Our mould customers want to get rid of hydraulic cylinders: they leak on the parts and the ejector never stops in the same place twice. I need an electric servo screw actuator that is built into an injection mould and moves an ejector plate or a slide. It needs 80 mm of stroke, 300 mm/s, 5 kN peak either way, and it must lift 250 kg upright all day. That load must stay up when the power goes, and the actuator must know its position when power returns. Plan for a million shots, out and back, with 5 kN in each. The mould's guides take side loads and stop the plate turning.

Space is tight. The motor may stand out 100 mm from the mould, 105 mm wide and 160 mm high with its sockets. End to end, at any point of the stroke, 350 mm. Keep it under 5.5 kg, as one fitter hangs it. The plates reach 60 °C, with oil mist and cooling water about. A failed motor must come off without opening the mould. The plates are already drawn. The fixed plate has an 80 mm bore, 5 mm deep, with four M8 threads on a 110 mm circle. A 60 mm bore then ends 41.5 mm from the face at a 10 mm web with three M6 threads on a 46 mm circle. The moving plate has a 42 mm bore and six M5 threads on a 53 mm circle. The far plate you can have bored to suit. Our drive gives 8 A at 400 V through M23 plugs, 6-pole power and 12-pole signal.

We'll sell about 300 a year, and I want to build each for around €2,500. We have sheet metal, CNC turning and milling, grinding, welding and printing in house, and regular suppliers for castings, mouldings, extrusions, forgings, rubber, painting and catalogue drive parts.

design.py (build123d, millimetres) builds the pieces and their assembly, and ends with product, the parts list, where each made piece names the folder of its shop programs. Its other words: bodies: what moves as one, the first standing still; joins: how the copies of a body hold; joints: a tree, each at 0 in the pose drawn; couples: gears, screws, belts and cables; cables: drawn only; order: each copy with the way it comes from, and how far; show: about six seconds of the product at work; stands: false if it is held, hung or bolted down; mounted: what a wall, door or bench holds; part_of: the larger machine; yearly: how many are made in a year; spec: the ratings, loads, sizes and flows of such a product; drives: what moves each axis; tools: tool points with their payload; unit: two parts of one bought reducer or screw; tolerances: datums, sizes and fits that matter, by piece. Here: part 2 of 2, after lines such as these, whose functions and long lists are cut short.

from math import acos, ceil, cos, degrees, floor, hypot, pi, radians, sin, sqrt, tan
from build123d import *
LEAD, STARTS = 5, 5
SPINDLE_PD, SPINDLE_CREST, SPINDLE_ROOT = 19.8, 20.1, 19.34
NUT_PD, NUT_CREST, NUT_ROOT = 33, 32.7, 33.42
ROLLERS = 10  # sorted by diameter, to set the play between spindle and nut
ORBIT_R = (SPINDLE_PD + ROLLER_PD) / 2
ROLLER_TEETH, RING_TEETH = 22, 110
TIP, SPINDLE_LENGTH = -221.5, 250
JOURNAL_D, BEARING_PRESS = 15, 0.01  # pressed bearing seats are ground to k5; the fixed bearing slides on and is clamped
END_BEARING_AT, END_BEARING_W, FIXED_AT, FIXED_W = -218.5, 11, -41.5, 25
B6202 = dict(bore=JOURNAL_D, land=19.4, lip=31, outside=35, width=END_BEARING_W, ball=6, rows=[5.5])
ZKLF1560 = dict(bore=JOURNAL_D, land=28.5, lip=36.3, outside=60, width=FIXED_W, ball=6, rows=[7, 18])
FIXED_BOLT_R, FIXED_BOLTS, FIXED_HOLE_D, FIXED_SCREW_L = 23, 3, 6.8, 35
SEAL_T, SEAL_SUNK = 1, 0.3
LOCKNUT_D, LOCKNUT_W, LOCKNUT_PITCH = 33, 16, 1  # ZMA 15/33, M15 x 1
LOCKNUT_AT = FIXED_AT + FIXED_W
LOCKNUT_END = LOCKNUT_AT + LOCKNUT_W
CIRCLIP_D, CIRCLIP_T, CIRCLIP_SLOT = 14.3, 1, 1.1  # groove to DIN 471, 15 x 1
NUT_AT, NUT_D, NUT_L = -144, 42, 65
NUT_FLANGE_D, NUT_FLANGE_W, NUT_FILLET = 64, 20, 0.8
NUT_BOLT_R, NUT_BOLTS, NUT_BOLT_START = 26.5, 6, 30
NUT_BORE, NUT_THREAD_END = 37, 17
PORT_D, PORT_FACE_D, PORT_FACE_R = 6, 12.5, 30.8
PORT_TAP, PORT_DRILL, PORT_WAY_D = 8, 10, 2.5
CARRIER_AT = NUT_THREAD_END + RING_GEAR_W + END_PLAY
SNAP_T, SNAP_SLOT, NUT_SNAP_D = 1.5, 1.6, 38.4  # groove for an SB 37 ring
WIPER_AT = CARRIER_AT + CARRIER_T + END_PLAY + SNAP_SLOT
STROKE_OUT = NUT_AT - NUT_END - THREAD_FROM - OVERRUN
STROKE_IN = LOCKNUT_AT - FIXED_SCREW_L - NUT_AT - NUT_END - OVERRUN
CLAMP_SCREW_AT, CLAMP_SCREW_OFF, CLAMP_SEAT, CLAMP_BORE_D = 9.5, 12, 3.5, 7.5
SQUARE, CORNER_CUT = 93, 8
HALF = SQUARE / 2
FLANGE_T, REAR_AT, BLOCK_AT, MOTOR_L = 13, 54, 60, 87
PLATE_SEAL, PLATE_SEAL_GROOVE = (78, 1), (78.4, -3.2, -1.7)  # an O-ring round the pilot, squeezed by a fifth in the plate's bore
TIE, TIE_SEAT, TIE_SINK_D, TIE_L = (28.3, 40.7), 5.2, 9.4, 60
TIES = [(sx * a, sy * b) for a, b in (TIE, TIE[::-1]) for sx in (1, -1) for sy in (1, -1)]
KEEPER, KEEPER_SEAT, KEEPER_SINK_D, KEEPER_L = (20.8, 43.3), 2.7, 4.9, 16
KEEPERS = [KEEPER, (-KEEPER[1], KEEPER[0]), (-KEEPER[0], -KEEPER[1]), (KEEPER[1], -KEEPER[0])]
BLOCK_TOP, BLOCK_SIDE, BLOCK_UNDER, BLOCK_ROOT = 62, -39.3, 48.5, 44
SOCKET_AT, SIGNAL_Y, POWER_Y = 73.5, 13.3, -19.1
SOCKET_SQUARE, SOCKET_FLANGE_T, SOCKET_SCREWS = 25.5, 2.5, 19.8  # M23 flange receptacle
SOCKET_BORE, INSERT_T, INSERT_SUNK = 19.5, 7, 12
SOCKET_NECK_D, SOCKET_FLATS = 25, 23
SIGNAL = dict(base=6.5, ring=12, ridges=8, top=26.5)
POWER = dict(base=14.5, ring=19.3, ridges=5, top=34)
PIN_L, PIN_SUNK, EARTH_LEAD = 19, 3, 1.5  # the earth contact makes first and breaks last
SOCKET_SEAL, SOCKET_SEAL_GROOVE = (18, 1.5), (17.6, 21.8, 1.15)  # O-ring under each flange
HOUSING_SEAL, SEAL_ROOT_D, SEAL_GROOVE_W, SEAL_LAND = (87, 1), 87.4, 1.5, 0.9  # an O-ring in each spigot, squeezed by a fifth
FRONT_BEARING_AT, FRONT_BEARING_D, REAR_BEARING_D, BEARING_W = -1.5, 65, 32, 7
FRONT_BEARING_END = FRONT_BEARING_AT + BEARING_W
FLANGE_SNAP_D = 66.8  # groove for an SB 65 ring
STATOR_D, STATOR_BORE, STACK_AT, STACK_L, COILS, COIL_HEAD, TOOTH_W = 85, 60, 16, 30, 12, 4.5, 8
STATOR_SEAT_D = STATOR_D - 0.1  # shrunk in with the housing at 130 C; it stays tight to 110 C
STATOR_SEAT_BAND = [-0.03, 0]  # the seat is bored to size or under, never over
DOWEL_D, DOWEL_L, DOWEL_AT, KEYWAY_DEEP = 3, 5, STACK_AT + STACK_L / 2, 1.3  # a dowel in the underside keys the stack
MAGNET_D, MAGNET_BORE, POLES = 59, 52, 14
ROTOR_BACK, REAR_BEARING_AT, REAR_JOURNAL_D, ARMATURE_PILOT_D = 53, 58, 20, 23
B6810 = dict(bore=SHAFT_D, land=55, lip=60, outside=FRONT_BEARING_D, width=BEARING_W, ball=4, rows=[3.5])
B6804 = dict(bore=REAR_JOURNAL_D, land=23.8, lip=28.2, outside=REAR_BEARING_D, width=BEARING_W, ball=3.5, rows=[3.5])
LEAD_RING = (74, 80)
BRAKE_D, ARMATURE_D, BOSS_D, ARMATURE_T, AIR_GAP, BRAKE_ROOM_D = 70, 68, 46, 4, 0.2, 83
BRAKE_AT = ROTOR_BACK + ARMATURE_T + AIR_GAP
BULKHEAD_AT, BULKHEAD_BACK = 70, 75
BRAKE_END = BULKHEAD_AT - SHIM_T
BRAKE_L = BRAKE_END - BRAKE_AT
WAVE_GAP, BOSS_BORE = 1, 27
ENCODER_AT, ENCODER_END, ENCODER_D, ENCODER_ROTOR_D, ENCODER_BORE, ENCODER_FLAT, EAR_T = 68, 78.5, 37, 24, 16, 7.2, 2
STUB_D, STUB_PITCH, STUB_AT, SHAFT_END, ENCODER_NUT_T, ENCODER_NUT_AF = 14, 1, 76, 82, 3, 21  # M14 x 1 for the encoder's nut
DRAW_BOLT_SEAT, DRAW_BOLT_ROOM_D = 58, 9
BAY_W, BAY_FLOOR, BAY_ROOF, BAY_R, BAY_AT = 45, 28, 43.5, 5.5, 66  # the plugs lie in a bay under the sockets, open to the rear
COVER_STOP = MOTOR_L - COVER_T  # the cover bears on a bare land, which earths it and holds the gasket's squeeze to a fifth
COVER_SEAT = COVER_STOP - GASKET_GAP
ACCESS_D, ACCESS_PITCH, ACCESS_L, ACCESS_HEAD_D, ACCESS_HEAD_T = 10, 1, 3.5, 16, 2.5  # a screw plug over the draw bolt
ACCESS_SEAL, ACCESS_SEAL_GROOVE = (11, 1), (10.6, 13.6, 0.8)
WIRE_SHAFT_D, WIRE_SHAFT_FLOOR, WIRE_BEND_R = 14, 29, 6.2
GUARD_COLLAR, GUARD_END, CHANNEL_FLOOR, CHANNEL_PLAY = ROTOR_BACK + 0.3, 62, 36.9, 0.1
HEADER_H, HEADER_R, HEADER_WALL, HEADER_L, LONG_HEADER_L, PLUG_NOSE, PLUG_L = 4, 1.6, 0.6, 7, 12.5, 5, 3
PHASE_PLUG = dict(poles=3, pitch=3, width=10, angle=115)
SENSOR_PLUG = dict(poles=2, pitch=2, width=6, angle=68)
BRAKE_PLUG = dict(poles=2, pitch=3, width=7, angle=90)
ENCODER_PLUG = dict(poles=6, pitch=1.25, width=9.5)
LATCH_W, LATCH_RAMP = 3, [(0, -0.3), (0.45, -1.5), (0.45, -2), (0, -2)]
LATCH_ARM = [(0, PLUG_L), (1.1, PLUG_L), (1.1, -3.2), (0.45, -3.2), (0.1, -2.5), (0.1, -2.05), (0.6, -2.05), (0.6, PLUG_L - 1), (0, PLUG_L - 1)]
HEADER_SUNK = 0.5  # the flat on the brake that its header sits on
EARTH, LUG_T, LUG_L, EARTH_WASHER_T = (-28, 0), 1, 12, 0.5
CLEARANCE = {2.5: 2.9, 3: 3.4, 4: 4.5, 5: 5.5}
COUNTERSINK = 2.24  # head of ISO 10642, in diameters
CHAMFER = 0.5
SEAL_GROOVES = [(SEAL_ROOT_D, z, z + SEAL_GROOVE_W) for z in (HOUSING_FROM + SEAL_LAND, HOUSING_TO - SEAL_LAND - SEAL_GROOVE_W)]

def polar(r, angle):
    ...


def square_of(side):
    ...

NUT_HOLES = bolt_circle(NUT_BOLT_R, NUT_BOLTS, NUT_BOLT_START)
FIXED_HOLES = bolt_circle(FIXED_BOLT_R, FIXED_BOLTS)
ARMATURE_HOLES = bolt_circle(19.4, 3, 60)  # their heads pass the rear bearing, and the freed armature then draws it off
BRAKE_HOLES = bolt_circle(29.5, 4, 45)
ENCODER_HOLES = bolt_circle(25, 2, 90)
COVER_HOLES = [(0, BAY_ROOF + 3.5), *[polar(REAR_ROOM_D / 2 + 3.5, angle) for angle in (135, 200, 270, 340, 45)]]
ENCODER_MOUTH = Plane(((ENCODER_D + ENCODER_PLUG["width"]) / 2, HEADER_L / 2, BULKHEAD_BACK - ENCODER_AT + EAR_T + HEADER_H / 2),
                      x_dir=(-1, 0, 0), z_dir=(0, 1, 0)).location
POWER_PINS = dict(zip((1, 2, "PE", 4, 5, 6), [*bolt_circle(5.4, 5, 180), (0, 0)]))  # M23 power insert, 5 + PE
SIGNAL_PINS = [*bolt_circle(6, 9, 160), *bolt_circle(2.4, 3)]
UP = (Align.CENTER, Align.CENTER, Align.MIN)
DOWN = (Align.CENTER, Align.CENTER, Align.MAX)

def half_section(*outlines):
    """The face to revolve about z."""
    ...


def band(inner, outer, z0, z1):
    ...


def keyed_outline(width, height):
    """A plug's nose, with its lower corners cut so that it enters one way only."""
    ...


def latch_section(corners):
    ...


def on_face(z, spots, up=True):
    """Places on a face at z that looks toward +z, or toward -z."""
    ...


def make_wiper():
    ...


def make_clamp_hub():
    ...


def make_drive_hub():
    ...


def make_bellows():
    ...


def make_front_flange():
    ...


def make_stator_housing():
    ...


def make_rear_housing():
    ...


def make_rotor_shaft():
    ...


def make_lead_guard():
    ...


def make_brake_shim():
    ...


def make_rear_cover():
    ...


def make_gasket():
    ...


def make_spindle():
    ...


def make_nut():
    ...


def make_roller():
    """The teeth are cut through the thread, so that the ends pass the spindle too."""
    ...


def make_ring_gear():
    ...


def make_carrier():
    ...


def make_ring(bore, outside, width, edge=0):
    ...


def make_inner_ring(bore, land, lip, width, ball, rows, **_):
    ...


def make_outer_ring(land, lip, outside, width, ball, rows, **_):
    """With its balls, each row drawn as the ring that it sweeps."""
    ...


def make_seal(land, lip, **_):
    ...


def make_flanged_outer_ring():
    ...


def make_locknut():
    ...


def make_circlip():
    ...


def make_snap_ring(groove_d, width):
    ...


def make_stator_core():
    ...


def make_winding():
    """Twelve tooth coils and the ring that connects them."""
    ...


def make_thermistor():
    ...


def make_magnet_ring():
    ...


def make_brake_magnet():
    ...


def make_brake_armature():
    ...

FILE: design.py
def make_encoder_stator():
    """In one with its header."""
    header = make_header(HEADER_L, **ENCODER_PLUG)
    with BuildPart() as stator:
        with BuildSketch(Plane.XY.offset(BULKHEAD_BACK - ENCODER_AT)):
            SlotCenterPoint((0, 0), ENCODER_HOLES[0], 8)
            Rectangle(ENCODER_D / 2 + ENCODER_PLUG["width"], HEADER_L, align=(Align.MIN, Align.CENTER))  # the ear that carries its header
        extrude(amount=EAR_T)
        revolve(band(0, ENCODER_D - 0.03, 0.3, ENCODER_END - ENCODER_AT), Axis.Z)
        Hole(ENCODER_ROTOR_D / 2 + 0.3)
        with Locations(*ENCODER_HOLES):
            Hole(CLEARANCE[3] / 2)
        with Locations(ENCODER_MOUTH):
            add(header)
    return stator.part


def make_encoder_rotor():
    length = ENCODER_END - ENCODER_AT
    with BuildPart() as rotor:
        revolve(band(ENCODER_BORE, ENCODER_ROTOR_D, 0, length), Axis.Z)
        chamfer(edges().filter_by(GeomType.CIRCLE), 0.4)
        with BuildSketch(Plane.XY.offset(CHAMFER)):  # the flat in its bore
            Circle(ENCODER_BORE / 2)
            split(bisect_by=Plane.YZ.offset(ENCODER_FLAT + 0.02))
        extrude(amount=length - 2 * CHAMFER)
    return rotor.part


def make_encoder_nut():
    with BuildPart() as nut:
        with BuildSketch():
            RegularPolygon(ENCODER_NUT_AF / 2, 6, major_radius=False)
            Circle(STUB_D / 2, mode=Mode.SUBTRACT)
        extrude(amount=ENCODER_NUT_T)
    return nut.part


def make_header(length, width, **_):
    """Its mouth lies at z = 0; the contacts are left out."""
    with BuildPart() as header:
        with BuildSketch():
            Rectangle(width, HEADER_H)
            fillet(vertices().group_by(Axis.Y)[0], HEADER_R)
        extrude(amount=-length)
        extrude(keyed_outline(width - 2 * HEADER_WALL, HEADER_H - 2 * HEADER_WALL), PLUG_NOSE + 0.2, dir=(0, 0, -1), mode=Mode.SUBTRACT)
        extrude(latch_section(LATCH_RAMP), LATCH_W / 2, both=True)
    return header.part


def make_plug(width, **_):
    with BuildPart() as plug:
        with BuildSketch():
            RectangleRounded(width, HEADER_H, 0.8)
        extrude(amount=PLUG_L)
        extrude(keyed_outline(width - 2 * HEADER_WALL - 0.1, HEADER_H - 2 * HEADER_WALL - 0.1), PLUG_NOSE, dir=(0, 0, -1))
        extrude(latch_section(LATCH_ARM), LATCH_W / 2, both=True)
    return plug.part


def make_access_plug():
    body = make_screw(ACCESS_D, ACCESS_L, [(ACCESS_D, 0), (ACCESS_HEAD_D, 0), (ACCESS_HEAD_D, ACCESS_HEAD_T - CHAMFER),
                                           (ACCESS_HEAD_D - 1, ACCESS_HEAD_T)], 5, 3.5)
    with BuildPart() as plug:
        add(body)
        revolve(band(*ACCESS_SEAL_GROOVE[:2], 0, ACCESS_SEAL_GROOVE[2]), Axis.Z, mode=Mode.SUBTRACT)
    return plug.part


def make_earth_lug():
    with BuildPart() as lug:
        Cylinder(4, LUG_T, align=UP)
        Box(3.4, LUG_L, LUG_T, align=(Align.CENTER, Align.MIN, Align.MIN))
        Hole(2.15)
        with BuildSketch(Plane.XZ.offset(-LUG_L)), Locations((0, 1.6)):
            Circle(1.5)
        extrude(amount=6)
    return lug.part


def make_socket_base(base, flats=False, **_):
    with BuildPart() as flange:
        Cylinder(SOCKET_NECK_D / 2, base, align=UP)
        chamfer(edges().sort_by(Axis.Z)[-1], 0.8)
        if flats:
            Box(SOCKET_SQUARE, SOCKET_FLATS, base, align=UP, mode=Mode.INTERSECT)
        with Locations(*square_of(SOCKET_SCREWS)):
            Hole(2.9)
        with BuildSketch():
            RectangleRounded(SOCKET_SQUARE, SOCKET_SQUARE, 2.8)
        extrude(amount=SOCKET_FLANGE_T)
        with Locations(*square_of(SOCKET_SCREWS)):
            Hole(1.35)
        with Locations((0, 0, base)):
            CounterBoreHole(7.5, 10.25, 3)
        revolve(band(*SOCKET_SEAL_GROOVE[:2], 0, SOCKET_SEAL_GROOVE[2]), Axis.Z, mode=Mode.SUBTRACT)
    return flange.part


def make_socket_shell(base, ring, ridges, top):
    """An M23 shell with its thread in six strips, for a quick-lock plug."""
    ridge_pitch, barrel = 1.5, 21.7
    with BuildPart() as shell:
        for z in (ring + 1 + k * ridge_pitch for k in range(ridges)):
            revolve(half_section([(21, z), (21.9, z), (23, z + 0.6), (23, z + 0.9), (21.9, z + ridge_pitch), (21, z + ridge_pitch)]), Axis.Z)
        with PolarLocations(11, 6, 5):
            Box(4, 4, top, align=UP, mode=Mode.SUBTRACT)
        revolve(half_section([(17, base - 3), (20.5, base - 3), (20.5, base), (22.2, base), (22.2, ring - 0.8), (21, ring - 0.8),
                              (21, ring + 0.8), (barrel, ring + 0.8), (barrel, top - 0.4), (barrel - 0.6, top), (SOCKET_BORE + 0.5, top),
                              (SOCKET_BORE, top - 0.5), (SOCKET_BORE, top - INSERT_SUNK - INSERT_T), (17, top - INSERT_SUNK - INSERT_T)]), Axis.Z)
        with Locations((SOCKET_BORE / 2, 0, top - INSERT_SUNK)):  # the key that clocks the plug
            Box(1.6, 1.5, INSERT_SUNK - 1.5, align=UP)
    return shell.part


def make_socket_insert(pins, pin_d):
    with BuildPart() as insert:
        Cylinder(SOCKET_BORE / 2, INSERT_T, align=DOWN)
        with Locations(*pins):
            Hole(pin_d / 2)
    return insert.part


def make_contact(d, length=PIN_L):
    with BuildPart() as pin:
        Cylinder(d / 2, length, align=DOWN)
        fillet(edges().sort_by(Axis.Z)[-1], 0.4 * d)
    return pin.part


def make_o_ring(bore, cord):
    with BuildPart() as ring:
        Torus((bore + cord) / 2, cord / 2)
    return ring.part


def make_screw(d, length, head, key, key_depth):
    """head: its outline from the shank to the top; the shank points to -z."""
    shank = [(0, -length), (0.8 * d, -length), (d, 0.1 * d - length)]
    top = head[-1][1]
    with BuildPart() as screw:
        revolve(half_section(shank, head, [(0, top)]), Axis.Z)
        with BuildSketch(Plane.XY.offset(top)):
            if key:
                RegularPolygon(key / 2, 6, major_radius=False)
            else:
                Rectangle(d, d / 5)
                Rectangle(d / 5, d)
        extrude(amount=-key_depth, mode=Mode.SUBTRACT)
    return screw.part


def make_cap_screw(d, length):  # ISO 4762
    head, key = {2.5: (4.5, 2), 3: (5.5, 2.5), 4: (7, 3), 5: (8.5, 4), 6: (10, 5)}[d]
    return make_screw(d, length, [(d, 0), (head, 0), (head, 0.9 * d), (head - 0.16 * d, d)], key, 0.55 * d)


def make_countersunk_screw(d, length):  # ISO 10642
    return make_screw(d, length, [(d, -(COUNTERSINK - 1) * d / 2), (COUNTERSINK * d, 0)], d / 2 + 0.5, 0.44 * d)


def make_pan_screw(d, length):  # ISO 7045
    high = {2.5: 2.1, 4: 3.1}[d]
    return make_screw(d, length, [(d, 0), (2 * d, 0), (2 * d, 0.45 * high), (1.7 * d, 0.8 * high), (1.15 * d, high)], None, 0.6 * high)


def make_set_screw(d, length):  # ISO 4026
    return make_screw(d, length, [(d, 0)], d / 2, 0.39 * length)


def make_dowel():  # ISO 2338
    with BuildPart() as pin:
        Cylinder(DOWEL_D / 2, DOWEL_L, align=UP)
        chamfer(edges().filter_by(GeomType.CIRCLE), 0.3)
    return pin.part


# ---------------------------------------------------------------- assembly

AXIS = Plane((0, 0, HALF), x_dir=(0, 1, 0), z_dir=(1, 0, 0)).location
NUT = AXIS * Pos(0, 0, NUT_AT)
SIGNAL_SOCKET = Pos(SOCKET_AT, SIGNAL_Y, HALF + BLOCK_TOP)
POWER_SOCKET = Pos(SOCKET_AT, POWER_Y, HALF + BLOCK_TOP)
ROLLER_ANGLES = [360 * k / ROLLERS for k in range(ROLLERS)]
LEAD_RING_R = sum(LEAD_RING) / 4


def header_place(plug, floor_r):
    """The middle of a header's mouth, which looks rearward."""
    return AXIS * Pos(0, 0, BRAKE_END) * Rot(0, 0, plug["angle"] - 90) * Pos(0, floor_r + HEADER_H / 2, 0)


PHASE_HEADER, SENSOR_HEADER = header_place(PHASE_PLUG, CHANNEL_FLOOR), header_place(SENSOR_PLUG, CHANNEL_FLOOR)
BRAKE_HEADER = header_place(BRAKE_PLUG, BRAKE_D / 2 - HEADER_SUNK)
ENCODER_HEADER = AXIS * Pos(0, 0, ENCODER_AT) * ENCODER_MOUTH


def at(station):
    return AXIS * Pos(0, 0, station)


def both_ends(z, turn=0):
    return [NUT * Pos(0, 0, z), NUT * Rot(180, 0, turn) * Pos(0, 0, z)]


def seal_places(station, width):
    return [at(station + SEAL_SUNK), at(station + width - SEAL_SUNK - SEAL_T)]


def roller_place(angle):
    """Each roller is timed as if it had rolled there round the ring gears."""
    return NUT * Rot(0, 0, angle) * Pos(ORBIT_R, 0, 0) * Rot(0, 0, -angle * RING_TEETH / ROLLER_TEETH)


def copies(piece, places, frame=Location()):
    return [frame * place * piece for place in places]


if __name__ == "__main__":
    assembly = Compound(children=[
        AXIS * make_spindle(),  # Spindle-1
        NUT * make_nut(),  # Nut-1
        *copies(make_roller(), [roller_place(a) for a in ROLLER_ANGLES]),  # Roller
        *copies(make_ring_gear(), both_ends(NUT_THREAD_END)),  # Ring gear
        *copies(make_carrier(), both_ends(CARRIER_AT)),  # Carrier
        *copies(make_snap_ring(NUT_SNAP_D, 2), both_ends(WIPER_AT - SNAP_T)),  # Carrier ring
        *copies(make_wiper(), both_ends(WIPER_AT, 180 / STARTS)),  # Wiper
        NUT * Pos(-PORT_FACE_R, 0, 0) * Rot(0, -90, 0) * make_set_screw(PORT_D, 6),  # Grease plug-1
        *copies(make_cap_screw(5, 25), on_face(NUT_FLANGE_W / 2, NUT_HOLES), NUT),  # Nut screw
        at(END_BEARING_AT) * make_inner_ring(**B6202),  # End bearing inner-1
        at(END_BEARING_AT) * make_outer_ring(**B6202),  # End bearing outer-1
        *copies(make_seal(**B6202), seal_places(END_BEARING_AT, END_BEARING_W)),  # End bearing seal
        at(END_BEARING_AT - CIRCLIP_T) * make_circlip(),  # Circlip-1
        at(FIXED_AT) * make_inner_ring(**ZKLF1560),  # Fixed bearing inner-1
        at(FIXED_AT) * make_flanged_outer_ring(),  # Fixed bearing outer-1
        *copies(make_seal(**ZKLF1560), seal_places(FIXED_AT, FIXED_W)),  # Fixed bearing seal
        *copies(make_cap_screw(6, FIXED_SCREW_L), on_face(LOCKNUT_AT, FIXED_HOLES), AXIS),  # Bearing screw
        at(LOCKNUT_AT) * make_locknut(),  # Locknut-1
        AXIS * make_clamp_hub(),  # Clamp hub-1
        AXIS * Pos(-CLAMP_SCREW_OFF, CLAMP_SEAT, CLAMP_SCREW_AT) * Rot(-90, 0, 0) * make_cap_screw(4, 12),  # Clamp screw-1
        AXIS * make_bellows(),  # Bellows-1
        AXIS * make_drive_hub(),  # Drive hub-1
        at(DRAW_BOLT_SEAT) * make_cap_screw(5, 16),  # Draw bolt-1
        AXIS * make_front_flange(),  # Front flange-1
        at(sum(PLATE_SEAL_GROOVE[1:]) / 2) * make_o_ring(*PLATE_SEAL),  # Plate seal-1
        AXIS * make_stator_housing(),  # Stator housing-1
        *copies(make_o_ring(*HOUSING_SEAL), [at((z0 + z1) / 2) for _, z0, z1 in SEAL_GROOVES]),  # Housing seal
        Pos(DOWEL_AT, 0, 0) * make_dowel(),  # Dowel-1
        AXIS * make_rear_housing(),  # Rear housing-1
        *copies(make_cap_screw(5, TIE_L), on_face(TIE_SEAT, TIES, up=False), AXIS),  # Tie screw
        *copies(make_cap_screw(2.5, KEEPER_L), on_face(KEEPER_SEAT, KEEPERS, up=False), AXIS),  # Flange screw
        AXIS * make_rotor_shaft(),  # Rotor shaft-1
        at(FRONT_BEARING_AT) * make_inner_ring(**B6810),  # Front bearing inner-1
        at(FRONT_BEARING_AT) * make_outer_ring(**B6810),  # Front bearing outer-1
        at(FRONT_BEARING_END) * make_snap_ring(FLANGE_SNAP_D, 2.8),  # Bearing ring-1
        at(REAR_BEARING_AT) * make_inner_ring(**B6804),  # Rear bearing inner-1
        at(REAR_BEARING_AT) * make_outer_ring(**B6804),  # Rear bearing outer-1
        at(REAR_BEARING_AT + BEARING_W - 0.2) * make_ring(B6804["lip"], REAR_BEARING_D - 0.3, WAVE_GAP + 0.2),  # Wave washer-1
        at(STACK_AT) * make_stator_core(),  # Stator-1
        at(STACK_AT) * make_winding(),  # Winding-1
        at(ROTOR_BACK) * Rot(0, 0, SENSOR_PLUG["angle"] - 90) * Pos(0, LEAD_RING_R, 0) * make_thermistor(),  # Thermistor-1
        AXIS * make_lead_guard(),  # Lead guard-1
        PHASE_HEADER * make_header(LONG_HEADER_L, **PHASE_PLUG),  # Phase header-1
        PHASE_HEADER * make_plug(**PHASE_PLUG),  # Phase plug-1
        SENSOR_HEADER * make_header(LONG_HEADER_L, **SENSOR_PLUG),  # Sensor header-1
        SENSOR_HEADER * make_plug(**SENSOR_PLUG),  # Sensor plug-1
        at(STACK_AT) * make_magnet_ring(),  # Rotor magnets-1
        at(ROTOR_BACK) * make_brake_armature(),  # Brake armature-1
        *copies(make_countersunk_screw(3, 10), on_face(ROTOR_BACK + ARMATURE_T, ARMATURE_HOLES), AXIS),  # Armature screw
        at(BRAKE_AT) * make_brake_magnet(),  # Brake magnet-1
        BRAKE_HEADER * make_header(HEADER_L, **BRAKE_PLUG),  # Brake header-1
        BRAKE_HEADER * make_plug(**BRAKE_PLUG),  # Brake plug-1
        at(BRAKE_END) * make_brake_shim(),  # Brake shim-1
        *copies(make_countersunk_screw(4, 10), on_face(BULKHEAD_BACK, BRAKE_HOLES), AXIS),  # Brake screw
        at(ENCODER_AT) * make_encoder_rotor(),  # Encoder rotor-1
        at(ENCODER_END) * make_encoder_nut(),  # Encoder nut-1
        at(ENCODER_AT) * make_encoder_stator(),  # Encoder stator-1
        ENCODER_HEADER * make_plug(**ENCODER_PLUG),  # Encoder plug-1
        *copies(make_cap_screw(3, 6), on_face(BULKHEAD_BACK + EAR_T, ENCODER_HOLES), AXIS),  # Encoder screw
        AXIS * Pos(*EARTH, BULKHEAD_BACK) * make_earth_lug(),  # Earth lug-1
        AXIS * Pos(*EARTH, BULKHEAD_BACK + LUG_T) * make_ring(4.3, 9, EARTH_WASHER_T),  # Earth washer-1
        AXIS * Pos(*EARTH, BULKHEAD_BACK + LUG_T + EARTH_WASHER_T) * make_pan_screw(4, 6),  # Earth screw-1
        at(COVER_SEAT) * make_gasket(),  # Gasket-1
        at(COVER_STOP) * make_rear_cover(),  # Rear cover-1
        *copies(make_countersunk_screw(3, 10), on_face(MOTOR_L, COVER_HOLES), AXIS),  # Cover screw
        at(MOTOR_L) * make_access_plug(),  # Access plug-1
        at(MOTOR_L + ACCESS_SEAL_GROOVE[2] / 2) * make_o_ring(*ACCESS_SEAL),  # Access plug ring-1
        POWER_SOCKET * make_socket_base(flats=True, **POWER),  # Power socket base-1
        POWER_SOCKET * make_socket_shell(**POWER),  # Power socket shell-1
        POWER_SOCKET * Pos(0, 0, POWER["ring"]) * make_o_ring(21, 1.5),  # Power socket ring-1
        POWER_SOCKET * Pos(0, 0, POWER["top"] - INSERT_SUNK) * make_socket_insert(POWER_PINS.values(), 2),  # Power socket insert-1
        *copies(make_contact(2), on_face(POWER["top"] - PIN_SUNK, [POWER_PINS[k] for k in (1, 2, 4, 5, 6)]), POWER_SOCKET),  # Power contact
        POWER_SOCKET * Pos(*POWER_PINS["PE"], POWER["top"] - PIN_SUNK + EARTH_LEAD) * make_contact(2, PIN_L + EARTH_LEAD),  # Earth contact-1
        SIGNAL_SOCKET * make_socket_base(**SIGNAL),  # Signal socket base-1
        SIGNAL_SOCKET * make_socket_shell(**SIGNAL),  # Signal socket shell-1
        SIGNAL_SOCKET * Pos(0, 0, SIGNAL["ring"]) * make_o_ring(21, 1.5),  # Signal socket ring-1
        SIGNAL_SOCKET * Pos(0, 0, SIGNAL["top"] - INSERT_SUNK) * make_socket_insert(SIGNAL_PINS, 1),  # Signal socket insert-1
        *copies(make_contact(1), on_face(SIGNAL["top"] - PIN_SUNK, SIGNAL_PINS), SIGNAL_SOCKET),  # Signal contact
        *copies(make_o_ring(*SOCKET_SEAL), [socket * Pos(0, 0, SOCKET_SEAL_GROOVE[2] / 2) for socket in (POWER_SOCKET, SIGNAL_SOCKET)]),  # Socket seal
        *copies(make_pan_screw(2.5, 8), [socket * place for socket in (POWER_SOCKET, SIGNAL_SOCKET) for place in on_face(SOCKET_FLANGE_T, square_of(SOCKET_SCREWS))]),  # Socket screw
    ])


# ---------------------------------------------------------------- product

def named(piece, count, first=1):
    return [f"{piece}-{k}" for k in range(first, first + count)]


def point(station, y=0, z=0):
    return [station, y, HALF + z]


def wire(d, colour, *route):
    """route: (station, y, height over the axis), and the way that the wire runs there."""
    return {"d": d, "finish": f"{colour} plastic", "through": [["frame", point(*spot), list(way)] for spot, way in route]}


def from_pin(socket, socket_y, pin):
    return (SOCKET_AT + pin[0], socket_y + pin[1], BLOCK_TOP + socket["top"] - PIN_SUNK - PIN_L), DOWNWARD


def at_pole(header, plug, pole, along=PLUG_L, bend=0):
    """Where a wire enters one pole of a plug pair, so far from the header's mouth; or so many degrees up the bend before it."""
    frame = Plane(header)
    ahead, aside = polar(WIRE_BEND_R, bend)
    spot = frame.from_local_coords(((pole - (plug["poles"] - 1) / 2) * plug["pitch"], WIRE_BEND_R - ahead, along + aside))
    way = -(frame.z_dir * ahead + frame.y_dir * aside).normalized()
    return (round(spot.X, 2), round(spot.Y, 2), round(spot.Z - HALF, 2)), [round(v, 2) for v in way]


def down_shaft(station, y, height=BAY_ROOF + 2):
    return (station, y, height), DOWNWARD


def to_stator(header, plug, pole, end):
    """From the back of a header, straight along its channel in the lead guard."""
    return [at_pole(header, plug, pole, -LONG_HEADER_L), at_pole(header, plug, pole, end - BRAKE_END)]


def rolling(k, angle):
    y, z = polar(ORBIT_R, angle)
    return {"name": f"roller {k}", "type": "hinge", "on": "carrier", "moves": f"roller {k}", "at": point(NUT_AT, y, z), "axis": REAR}


def unit(name, finish, material, grams, **more):
    return {"bought": name, "finish": finish, "material": material, "grams": grams, **more}


def black(name, **more):
    return {"bought": name, "finish": "blackened steel", **more}


def step(pieces, way, travel, **more):
    return {"put": [pieces] if isinstance(pieces, str) else pieces, "from": list(way), "travel": travel, **more}


REAR, FORWARD, UPWARD, DOWNWARD = [1, 0, 0], [-1, 0, 0], [0, 0, 1], [0, 0, -1]
TEAL = "#25b9b9 paint"
SCREW_SET = "planetary roller screw 20 x 5, ground, class G5, 55 kN, flanged nut 42 x 65, spindle ends to order"
MOTOR_SET = f"frameless servo motor 85 x 30, {POLES} poles of N42SH, 400 V, 1 Nm/A, 3.1 Nm rated, 9.5 Nm peak, 3600 rpm, with Pt1000 and keyed plugs"
BRAKE = "permanent-magnet holding brake 24 V 12 W, 6 Nm, with keyed plug"
ENCODER = "multi-turn absolute kit encoder 37 x 10.5, hollow shaft 16, 19 + 12 bit, no battery, BiSS-C on RS-422, with data memory, 5 V 0.1 A"
ACCESS_PLUG = "sealing screw plug M10 x 1 with captive O-ring"
FIXED_BEARING, END_BEARING = "axial angular contact ball bearing ZKLF1560-2RS", "ball bearing 6202-2RS"
FRONT_BEARING, REAR_BEARING = "ball bearing 6810-2RS", "ball bearing 6804-2RS"
POWER_M23, SIGNAL_M23 = "M23 power connector 5 + PE, 630 V 28 A", "M23 signal connector 12-pin, 160 V 7 A"
POWER_PARTS = [f"Power socket {part}-1" for part in ("base", "shell", "ring", "insert")] + named("Power contact", 5) + ["Earth contact-1"]
SIGNAL_PARTS = [f"Signal socket {part}-1" for part in ("base", "shell", "ring", "insert")] + named("Signal contact", len(SIGNAL_PINS))
SCREW_PARTS = ["Spindle-1", "Nut-1", *named("Roller", ROLLERS), *named("Ring gear", 2), *named("Carrier", 2), *named("Carrier ring", 2)]
TURN_PER_MM = 360 / LEAD
CARRIER_SHARE = SPINDLE_PD / (SPINDLE_PD + NUT_PD)
RATED_NM, DRAG_NM, EFFICIENCY = 3.1, 0.4, 0.8  # drag: four sealed bearings and two wipers
THRUST_PER_NM = radians(TURN_PER_MM) * 1000 * EFFICIENCY
PEAK_THRUST = 5000  # the controller's force limit, which takes 5.4 of the 8 Nm that 8 A give; the rest accelerates

product = {
    "name": "Servo planetary roller screw actuator for injection moulds",
    "yearly": 300,
    "part_of": "injection mould",
    "stands": False,
    # The end bearing's outer ring floats in a third seat of the mould; only the two bolted faces are listed
    "mounted": ["Front flange-1", "Fixed bearing outer-1"],
    "pieces": {
        "Wiper": {"folder": "wiper", "material": "acetal (POM)", "finish": "#333436 plastic"},
        "Clamp hub": {"folder": "clamp_hub", "material": "stainless steel 304", "finish": "stainless steel"},
        "Drive hub": {"folder": "drive_hub", "material": "stainless steel 304", "finish": "stainless steel"},
        "Rotor shaft": {"folder": "rotor_shaft", "material": "steel C45", "finish": "steel"},
        "Front flange": {"folder": "front_flange", "material": "aluminium 6061-T6", "finish": "aluminium"},
        "Stator housing": {"folder": "stator_housing", "material": "aluminium 6063-T6", "finish": TEAL},
        "Rear housing": {"folder": "rear_housing", "material": "aluminium 6061-T6", "finish": TEAL},
        "Brake shim": {"folder": "brake_shim", "material": "stainless steel 304", "finish": "stainless steel"},
        "Rear cover": {"folder": "rear_cover", "material": "aluminium 6061-T6", "finish": TEAL},
        "Gasket": {"folder": "gasket", "material": "rubber NBR", "finish": "black rubber"},
        "Lead guard": {"folder": "lead_guard", "material": "phenolic laminate", "finish": "brown plastic"},
        "Spindle": unit(SCREW_SET, "polished steel", "bearing steel 100Cr6", 499,
                        threads=[{"male": True, "d": JOURNAL_D, "pitch": LOCKNUT_PITCH, "from": [0, 0, LOCKNUT_END], "to": [0, 0, LOCKNUT_AT - 0.5]}]),
        "Nut": unit(SCREW_SET, "polished steel", "bearing steel 100Cr6", 470,
                    threads=[{"male": False, "d": PORT_D, "pitch": 1, "from": [-PORT_FACE_R, 0, 0], "to": [PORT_TAP - PORT_FACE_R, 0, 0]}]),
        "Roller": unit(SCREW_SET, "polished steel", "bearing steel 100Cr6", 12),
        "Ring gear": unit(SCREW_SET, "steel", "alloy steel 42CrMo4", 11),
        "Carrier": unit(SCREW_SET, "bronze", "phosphor bronze", 17),
        "Carrier ring": unit(SCREW_SET, "blackened steel", "spring steel", 2.5, flexible=True),
        "Bellows": unit("stainless steel bellows 38 x 19.5 with weld rings 30 H7, two-ply, 10 Nm", "stainless steel", "stainless steel 316", 20),
        "Fixed bearing inner": unit(FIXED_BEARING, "polished steel", "steel", 80),
        "Fixed bearing outer": unit(FIXED_BEARING, "polished steel", "steel", 348),
        "Fixed bearing seal": unit(FIXED_BEARING, "#333436 rubber", "rubber NBR", 1),
        "End bearing inner": unit(END_BEARING, "polished steel", "steel", 10),
        "End bearing outer": unit(END_BEARING, "polished steel", "steel", 33),
        "End bearing seal": unit(END_BEARING, "#333436 rubber", "rubber NBR", 1),
        "Front bearing inner": unit(FRONT_BEARING, "steel", "steel", 18),
        "Front bearing outer": unit(FRONT_BEARING, "steel", "steel", 34),
        "Rear bearing inner": unit(REAR_BEARING, "steel", "steel", 6),
        "Rear bearing outer": unit(REAR_BEARING, "steel", "steel", 12),
        "Locknut": unit("precision locknut ZMA 15/33, M15 x 1", "blackened steel", "steel", 80,
                        threads=[{"male": False, "d": JOURNAL_D, "pitch": LOCKNUT_PITCH, "from": [0, 0, 0], "to": [0, 0, LOCKNUT_W]}]),
        "Circlip": unit("circlip DIN 471 15 x 1", "blackened steel", "spring steel", 0.7, flexible=True),
        "Bearing ring": unit("snap ring SB 65", "blackened steel", "spring steel", 6, flexible=True),
        "Wave washer": unit("wave spring washer 28.2 x 31.7, 2.5 mm free, 80 N", "steel", "spring steel", 0.6, flexible=True),
        "Stator": unit(MOTOR_SET, "dark grey steel", "electrical steel M270-35A", 408),
        "Winding": unit(MOTOR_SET, "copper", "copper", 185),
        "Thermistor": unit(MOTOR_SET, "white plastic", "ceramic", 0.2),
        "Rotor magnets": unit(MOTOR_SET, "nickel", "steel", 132),  # NdFeB segments bonded on a steel sleeve; one steel solid here
        **{f"{lead} {half}": unit(name, "white plastic", "PA6-GF30 V0", 0.5)
           for lead, name in (("Phase", MOTOR_SET), ("Sensor", MOTOR_SET), ("Brake", BRAKE)) for half in ("header", "plug")},
        "Brake magnet": unit(BRAKE, "zinc steel", "steel", 195,
                             threads=[{"male": False, "d": 4, "pitch": 0.7, "from": [x, y, BRAKE_L], "to": [x, y, BRAKE_L - 7]} for x, y in BRAKE_HOLES]),
        "Brake armature": unit(BRAKE, "steel", "steel", 97),
        "Encoder stator": unit(ENCODER, "aluminium", "aluminium", 20),
        "Encoder plug": unit(ENCODER, "white plastic", "PA6-GF30 V0", 0.5),
        "Encoder rotor": unit(ENCODER, "steel", "steel", 20),
        "Encoder nut": unit(ENCODER, "zinc steel", "steel", 5,
                            threads=[{"male": False, "d": STUB_D, "pitch": STUB_PITCH, "from": [0, 0, 0], "to": [0, 0, ENCODER_NUT_T]}]),
        "Access plug": unit(ACCESS_PLUG, "nickel", "brass", 5,
                            threads=[{"male": True, "d": ACCESS_D, "pitch": ACCESS_PITCH, "from": [0, 0, 0], "to": [0, 0, -ACCESS_L]}]),
        "Access plug ring": unit(ACCESS_PLUG, "black rubber", "rubber FKM", 0.1),
        "Housing seal": {"bought": "ORING {}x{}".format(*HOUSING_SEAL), "material": "rubber FKM"},
        "Plate seal": {"bought": "ORING {}x{}".format(*PLATE_SEAL), "material": "rubber FKM"},
        "Socket seal": {"bought": "ORING {}x{}".format(*SOCKET_SEAL), "material": "rubber FKM"},
        "Power socket base": unit(POWER_M23, TEAL, "zinc", 25),
        "Power socket shell": unit(POWER_M23, "nickel", "brass", 18),
        "Power socket ring": unit(POWER_M23, "black rubber", "rubber FKM", 0.2),
        "Power socket insert": unit(POWER_M23, "dark grey plastic", "PBT-GF30 V0", 3),
        "Power contact": unit(POWER_M23, "brass", "brass", 0.5),
        "Earth contact": unit(POWER_M23, "brass", "brass", 0.5),
        "Signal socket base": unit(SIGNAL_M23, TEAL, "zinc", 12),
        "Signal socket shell": unit(SIGNAL_M23, "nickel", "brass", 18),
        "Signal socket ring": unit(SIGNAL_M23, "black rubber", "rubber FKM", 0.2),
        "Signal socket insert": unit(SIGNAL_M23, "dark grey plastic", "PBT-GF30 V0", 3),
        "Signal contact": unit(SIGNAL_M23, "brass", "brass", 0.1),
        "Earth lug": unit("ring terminal M4, 1.5 mm2", "tin", "copper", 0.7),
        # Screws in the nut and the fixed bearing thread into the mould's plates, and are loose until then.
        # Those that turn with the rotor, the encoder's nut, the brake screws and the grease plug come with a locking patch
        "Nut screw": black("ISO4762 M5x25", hosted=True),
        "Bearing screw": black(f"ISO4762 M6x{FIXED_SCREW_L}", hosted=True),
        "Tie screw": black(f"ISO4762 M5x{TIE_L}"),
        "Flange screw": black(f"ISO4762 M2.5x{KEEPER_L}"),
        "Clamp screw": black("ISO4762 M4x12"),
        "Draw bolt": black("ISO4762 M5x16"),
        "Grease plug": black("ISO4026 M6x6"),
        "Armature screw": black("ISO10642 M3x10"),
        "Brake screw": black("ISO10642 M4x10"),
        "Encoder screw": black("ISO4762 M3x6"),
        "Cover screw": black("ISO10642 M3x10"),
        "Earth washer": {"bought": "DIN137 M4"},
        "Earth screw": {"bought": "ISO7045 M4x6"},
        "Socket screw": {"bought": "ISO7045 M2.5x8", "finish": TEAL},
        "Dowel": {"bought": f"ISO2338 {DOWEL_D}x{DOWEL_L}"},
    },

    "bodies": {
        "frame": [],
        "spindle": ["Spindle-1", "End bearing inner-1", "Circlip-1", "Fixed bearing inner-1", "Locknut-1", "Clamp hub-1", "Clamp screw-1",
                    "Bellows-1", "Drive hub-1", "Draw bolt-1", "Rotor shaft-1", "Rotor magnets-1", "Front bearing inner-1",
                    "Rear bearing inner-1", "Brake armature-1", *named("Armature screw", 3), "Encoder rotor-1", "Encoder nut-1"],
        "nut": ["Nut-1", *named("Ring gear", 2), *named("Carrier ring", 2), *named("Wiper", 2), "Grease plug-1", *named("Nut screw", NUT_BOLTS)],
        "carrier": named("Carrier", 2),
        **{f"roller {k}": [f"Roller-{k}"] for k in range(1, ROLLERS + 1)},
    },
    "joins": [
        *[[ring, "Nut-1", "press"] for ring in named("Ring gear", 2)],
        *[[wiper, "Nut-1", "snap"] for wiper in named("Wiper", 2)],
        ["End bearing inner-1", "Spindle-1", "press"],
        ["Clamp hub-1", "Spindle-1", "clamp"],
        *[["Bellows-1", hub, "weld"] for hub in ("Clamp hub-1", "Drive hub-1")],  # a plasma seam all round each end ring, on a mandrel
        ["Dowel-1", "Stator housing-1", "press"],
        ["Front bearing inner-1", "Rotor shaft-1", "press"],
        ["Rear bearing inner-1", "Rotor shaft-1", "press"],
        ["Rotor magnets-1", "Rotor shaft-1", "glue"],
        ["Stator-1", "Stator housing-1", "press"],
        ["Lead guard-1", "Stator housing-1", "glue"],
        *[[header, "Lead guard-1", "glue"] for header in ("Phase header-1", "Sensor header-1")],
        *[[f"{lead} plug-1", f"{lead} header-1", "snap"] for lead in ("Phase", "Sensor", "Brake")],
        ["Encoder plug-1", "Encoder stator-1", "snap"],
    ],
    "tolerances": {"Stator housing": {"features": [{"at": [STATOR_SEAT_D / 2, 0, DOWEL_AT], "size": STATOR_SEAT_BAND}]}},
    "joints": [
        {"name": "stroke", "type": "slide", "on": "frame", "moves": "nut", "at": point(NUT_AT), "axis": FORWARD,
         "range": [-STROKE_IN, STROKE_OUT]},
        {"name": "spindle", "type": "hinge", "on": "frame", "moves": "spindle", "at": point(FIXED_AT + FIXED_W / 2), "axis": REAR},
        {"name": "carrier", "type": "hinge", "on": "nut", "moves": "carrier", "at": point(NUT_AT), "axis": REAR},
        *[rolling(k, angle) for k, angle in enumerate(ROLLER_ANGLES, 1)],
    ],
    "couples": [
        # The motor turns the spindle, which drives the nut through all ten rollers; listed from the stroke backward
        {"follows": "spindle", "drive": "stroke", "ratio": TURN_PER_MM, "starts": STARTS, "between": ["Spindle-1", "Roller-1"]},
        # The spindle has no teeth: the rollers roll on its flanks, and slip there leaves the lead as it is
        {"follows": "carrier", "drive": "spindle", "ratio": CARRIER_SHARE, "between": ["Roller-1", "Spindle-1"], "unit": True},
        *[{"follows": f"roller {k}", "drive": "carrier", "ratio": -RING_TEETH / ROLLER_TEETH, "between": [f"Roller-{k}", "Ring gear-1"]}
          for k in range(1, ROLLERS + 1)],
    ],
    "drives": [{"joint": "stroke", "by": ["Stator-1", "Rotor magnets-1"], "rated": round((RATED_NM - DRAG_NM) * THRUST_PER_NM, -2),
                "peak": PEAK_THRUST, "speed": 300, "brake": True}],
    "tools": [{"on": "Nut-1", "at": point(NUT_AT - NUT_FLANGE_W / 2), "payload_kg": 250}],
    # Rails, all from the controller's cabinet, which holds the fuses. Its stop circuit brakes with the motor, then cuts the phases
    # and drops the brake. Each wire is crimped to its M23 contact and its plug, which passes down the shaft under the socket:
    #   400 V three-phase, 3.1 A rated and 8 A peak, from the servo drive: power contacts 1, 2, 6 (U, V, W) to the phase plug
    #     (600 V, 8.5 A) and on through the lead guard to the winding, 0.75 mm2 in ETFE
    #   protective earth: the leading contact PE, bonded to the shell, to the lug on the rear housing, 0.75 mm2;
    #     the bare spigots carry it on to the flange
    #   24 V 0.5 A from the drive's brake output: power contacts 4 (+), 5 (-) to the brake plug
    #   5 V 0.1 A from the feedback input: six wires from the signal socket to the encoder plug (5 V, 0 V, clock pair, data pair);
    #     the encoder keeps the turn count, the stroke's zero, the commutation angle and the motor's data with the power off
    #   1 mA from the temperature input: two wires from the signal socket to the sensor plug and on to the Pt1000
    "cables": [
        *[wire(1.7, colour, from_pin(POWER, POWER_Y, POWER_PINS[pin]), down_shaft(71 + 2 * pole, POWER_Y + 2.2 * pole - 3, 57),
               *[at_pole(PHASE_HEADER, PHASE_PLUG, pole, bend=bend) for bend in (90, 45, 0)])
          for pole, (colour, pin) in enumerate((("brown", 1), ("black", 2), ("grey", 6)))],
        *[wire(1.7, colour, *to_stator(PHASE_HEADER, PHASE_PLUG, pole, ROTOR_BACK)) for pole, colour in enumerate(("brown", "black", "grey"))],
        wire(1.7, "green", from_pin(POWER, POWER_Y, POWER_PINS["PE"]), down_shaft(77.3, -23.7, 60), down_shaft(75.5, -24.8, 46),
             down_shaft(77, -21.8, BAY_FLOOR + 1),
             ((BULKHEAD_BACK + 1.6, EARTH[0], EARTH[1] + LUG_L), DOWNWARD)),
        *[wire(1.1, colour, from_pin(POWER, POWER_Y, POWER_PINS[pin]), down_shaft(station, y), (across, [0, 4, -1]),
               at_pole(BRAKE_HEADER, BRAKE_PLUG, pole))
          for pole, (colour, pin, station, y, across) in enumerate((("red", 4, 76.5, -15.3, (79.5, -9, 36.5)), ("blue", 5, 75.5, -14.3, (80, -6, 38))))],
        *[wire(0.8, "white", from_pin(SIGNAL, SIGNAL_Y, SIGNAL_PINS[pin]), down_shaft(77.5, 12 + 2 * pole), at_pole(SENSOR_HEADER, SENSOR_PLUG, pole))
          for pole, pin in enumerate((3, 4))],
        *[wire(0.8, "white", *to_stator(SENSOR_HEADER, SENSOR_PLUG, pole, ROTOR_BACK + 2)) for pole in range(2)],
        *[wire(0.8, colour, from_pin(SIGNAL, SIGNAL_Y, SIGNAL_PINS[pin]), down_shaft(76.4 + k % 2, 17.8 - k // 2),
               down_shaft(78 + k % 2, 20.4 - k // 2, BAY_FLOOR), at_pole(ENCODER_HEADER, ENCODER_PLUG, k))
          for k, (colour, pin) in enumerate((("red", 8), ("black", 7), ("yellow", 10), ("blue", 6), ("white", 9), ("green", 5)))],
    ],
    "order": [
        step(SCREW_PARTS, UPWARD, 30),
        step("Wiper-1", REAR, 150, lead=LEAD, at=point(NUT_AT)), step("Wiper-2", FORWARD, 55, lead=LEAD, at=point(NUT_AT)),
        step("Grease plug-1", [0, -1, 0], 10),
        step(named("Nut screw", NUT_BOLTS), REAR, 50),
        step(["Fixed bearing inner-1", "Fixed bearing outer-1", *named("Fixed bearing seal", 2)], REAR, 75),
        step("Locknut-1", REAR, 50),
        step(named("Bearing screw", FIXED_BOLTS), REAR, 60),
        step(["End bearing inner-1", "End bearing outer-1", *named("End bearing seal", 2)], FORWARD, 20),
        step("Circlip-1", FORWARD, 10),
        {"group": "coupling", "steps": [{"put": ["Drive hub-1"]}, step("Bellows-1", FORWARD, 10), step("Clamp hub-1", FORWARD, 10)]},
        step("@coupling", REAR, 30),
        step("Clamp screw-1", UPWARD, 30),
        {"group": "motor", "steps": [
            {"put": ["Front flange-1"]},
            step("Plate seal-1", FORWARD, 10),
            # The front bearing is pressed onto the shaft by its inner ring, and then slides into the flange
            {"group": "rotor", "steps": [
                {"put": ["Rotor shaft-1"]}, step("Rotor magnets-1", REAR, 70), step(["Front bearing inner-1", "Front bearing outer-1"], FORWARD, 15)]},
            step("@rotor", REAR, 20),
            step("Bearing ring-1", REAR, 80),
            {"group": "stator", "steps": [
                {"put": ["Stator housing-1"]}, step("Dowel-1", DOWNWARD, 10), step(["Stator-1", "Winding-1", "Thermistor-1"], REAR, 50),
                step("Lead guard-1", REAR, 20), step(["Phase header-1", "Sensor header-1"], REAR, 10),
                step("Housing seal-1", FORWARD, 10), step("Housing seal-2", REAR, 20)]},
            step("@stator", REAR, 80),
            step(named("Flange screw", 4), FORWARD, 25),
            step("Brake armature-1", REAR, 35),
            step(named("Armature screw", 3), REAR, 40),
            step(["Rear bearing inner-1", "Rear bearing outer-1"], REAR, 30),
            {"group": "rear", "steps": [
                {"put": ["Rear housing-1"]}, step("Brake shim-1", FORWARD, 20), step(["Brake magnet-1", "Brake header-1"], FORWARD, 20),
                step(named("Brake screw", 4), REAR, 25), step("Wave washer-1", FORWARD, 15)]},
            step("@rear", REAR, 35),
            step(named("Tie screw", len(TIES)), FORWARD, 75),
            step("Encoder rotor-1", REAR, 25), step("Encoder nut-1", REAR, 15),
            step("Encoder stator-1", REAR, 25), step(named("Encoder screw", 2), REAR, 20),
            *[{"group": name, "steps": [{"put": parts}, step(f"Socket seal-{k}", DOWNWARD, 5)]}
              for k, (name, parts) in enumerate((("power socket", POWER_PARTS), ("signal socket", SIGNAL_PARTS)), 1)],
            step("@power socket", UPWARD, 20), step("@signal socket", UPWARD, 20),
            step(named("Socket screw", 8), UPWARD, 45),
            step(["Phase plug-1", "Sensor plug-1", "Brake plug-1"], REAR, 25),
            {"put": ["Encoder plug-1"], "path": [[0, 0, PLUG_NOSE + 1], [15, 0, 0]]},
            step("Earth lug-1", REAR, 15), step("Earth washer-1", REAR, 15), step("Earth screw-1", REAR, 20),
            step("Gasket-1", REAR, 10), step("Rear cover-1", REAR, 10), step(named("Cover screw", len(COVER_HOLES)), REAR, 15)]},
        # On the mould the motor stays shut: it is pushed over the coupling at any angle, and the draw bolt is worked through the cover
        step("@motor", REAR, 65),
        step("Draw bolt-1", REAR, 50),
        step(["Access plug-1", "Access plug ring-1"], REAR, 10),
    ],
    "show": [
        {"move": {"stroke": -STROKE_IN}, "seconds": 2},
        {"move": {"stroke": STROKE_OUT}, "seconds": 2.5},
        {"move": {"stroke": 0}, "seconds": 1.5},
    ],
    "spec": {
        "grams": 4300,
        "size": [MOTOR_L + ACCESS_HEAD_T - TIP, SQUARE, HALF + BLOCK_TOP + POWER["top"]],
        "volts": 400,
        "mates": [["Nut-1", f"PCD {2 * NUT_BOLT_R:g}"], ["Fixed bearing outer-1", f"PCD {2 * FIXED_BOLT_R}"]],
        "loads": [{"on": "Nut-1", "newtons": PEAK_THRUST, "way": way} for way in (REAR, FORWARD)],
    },
}
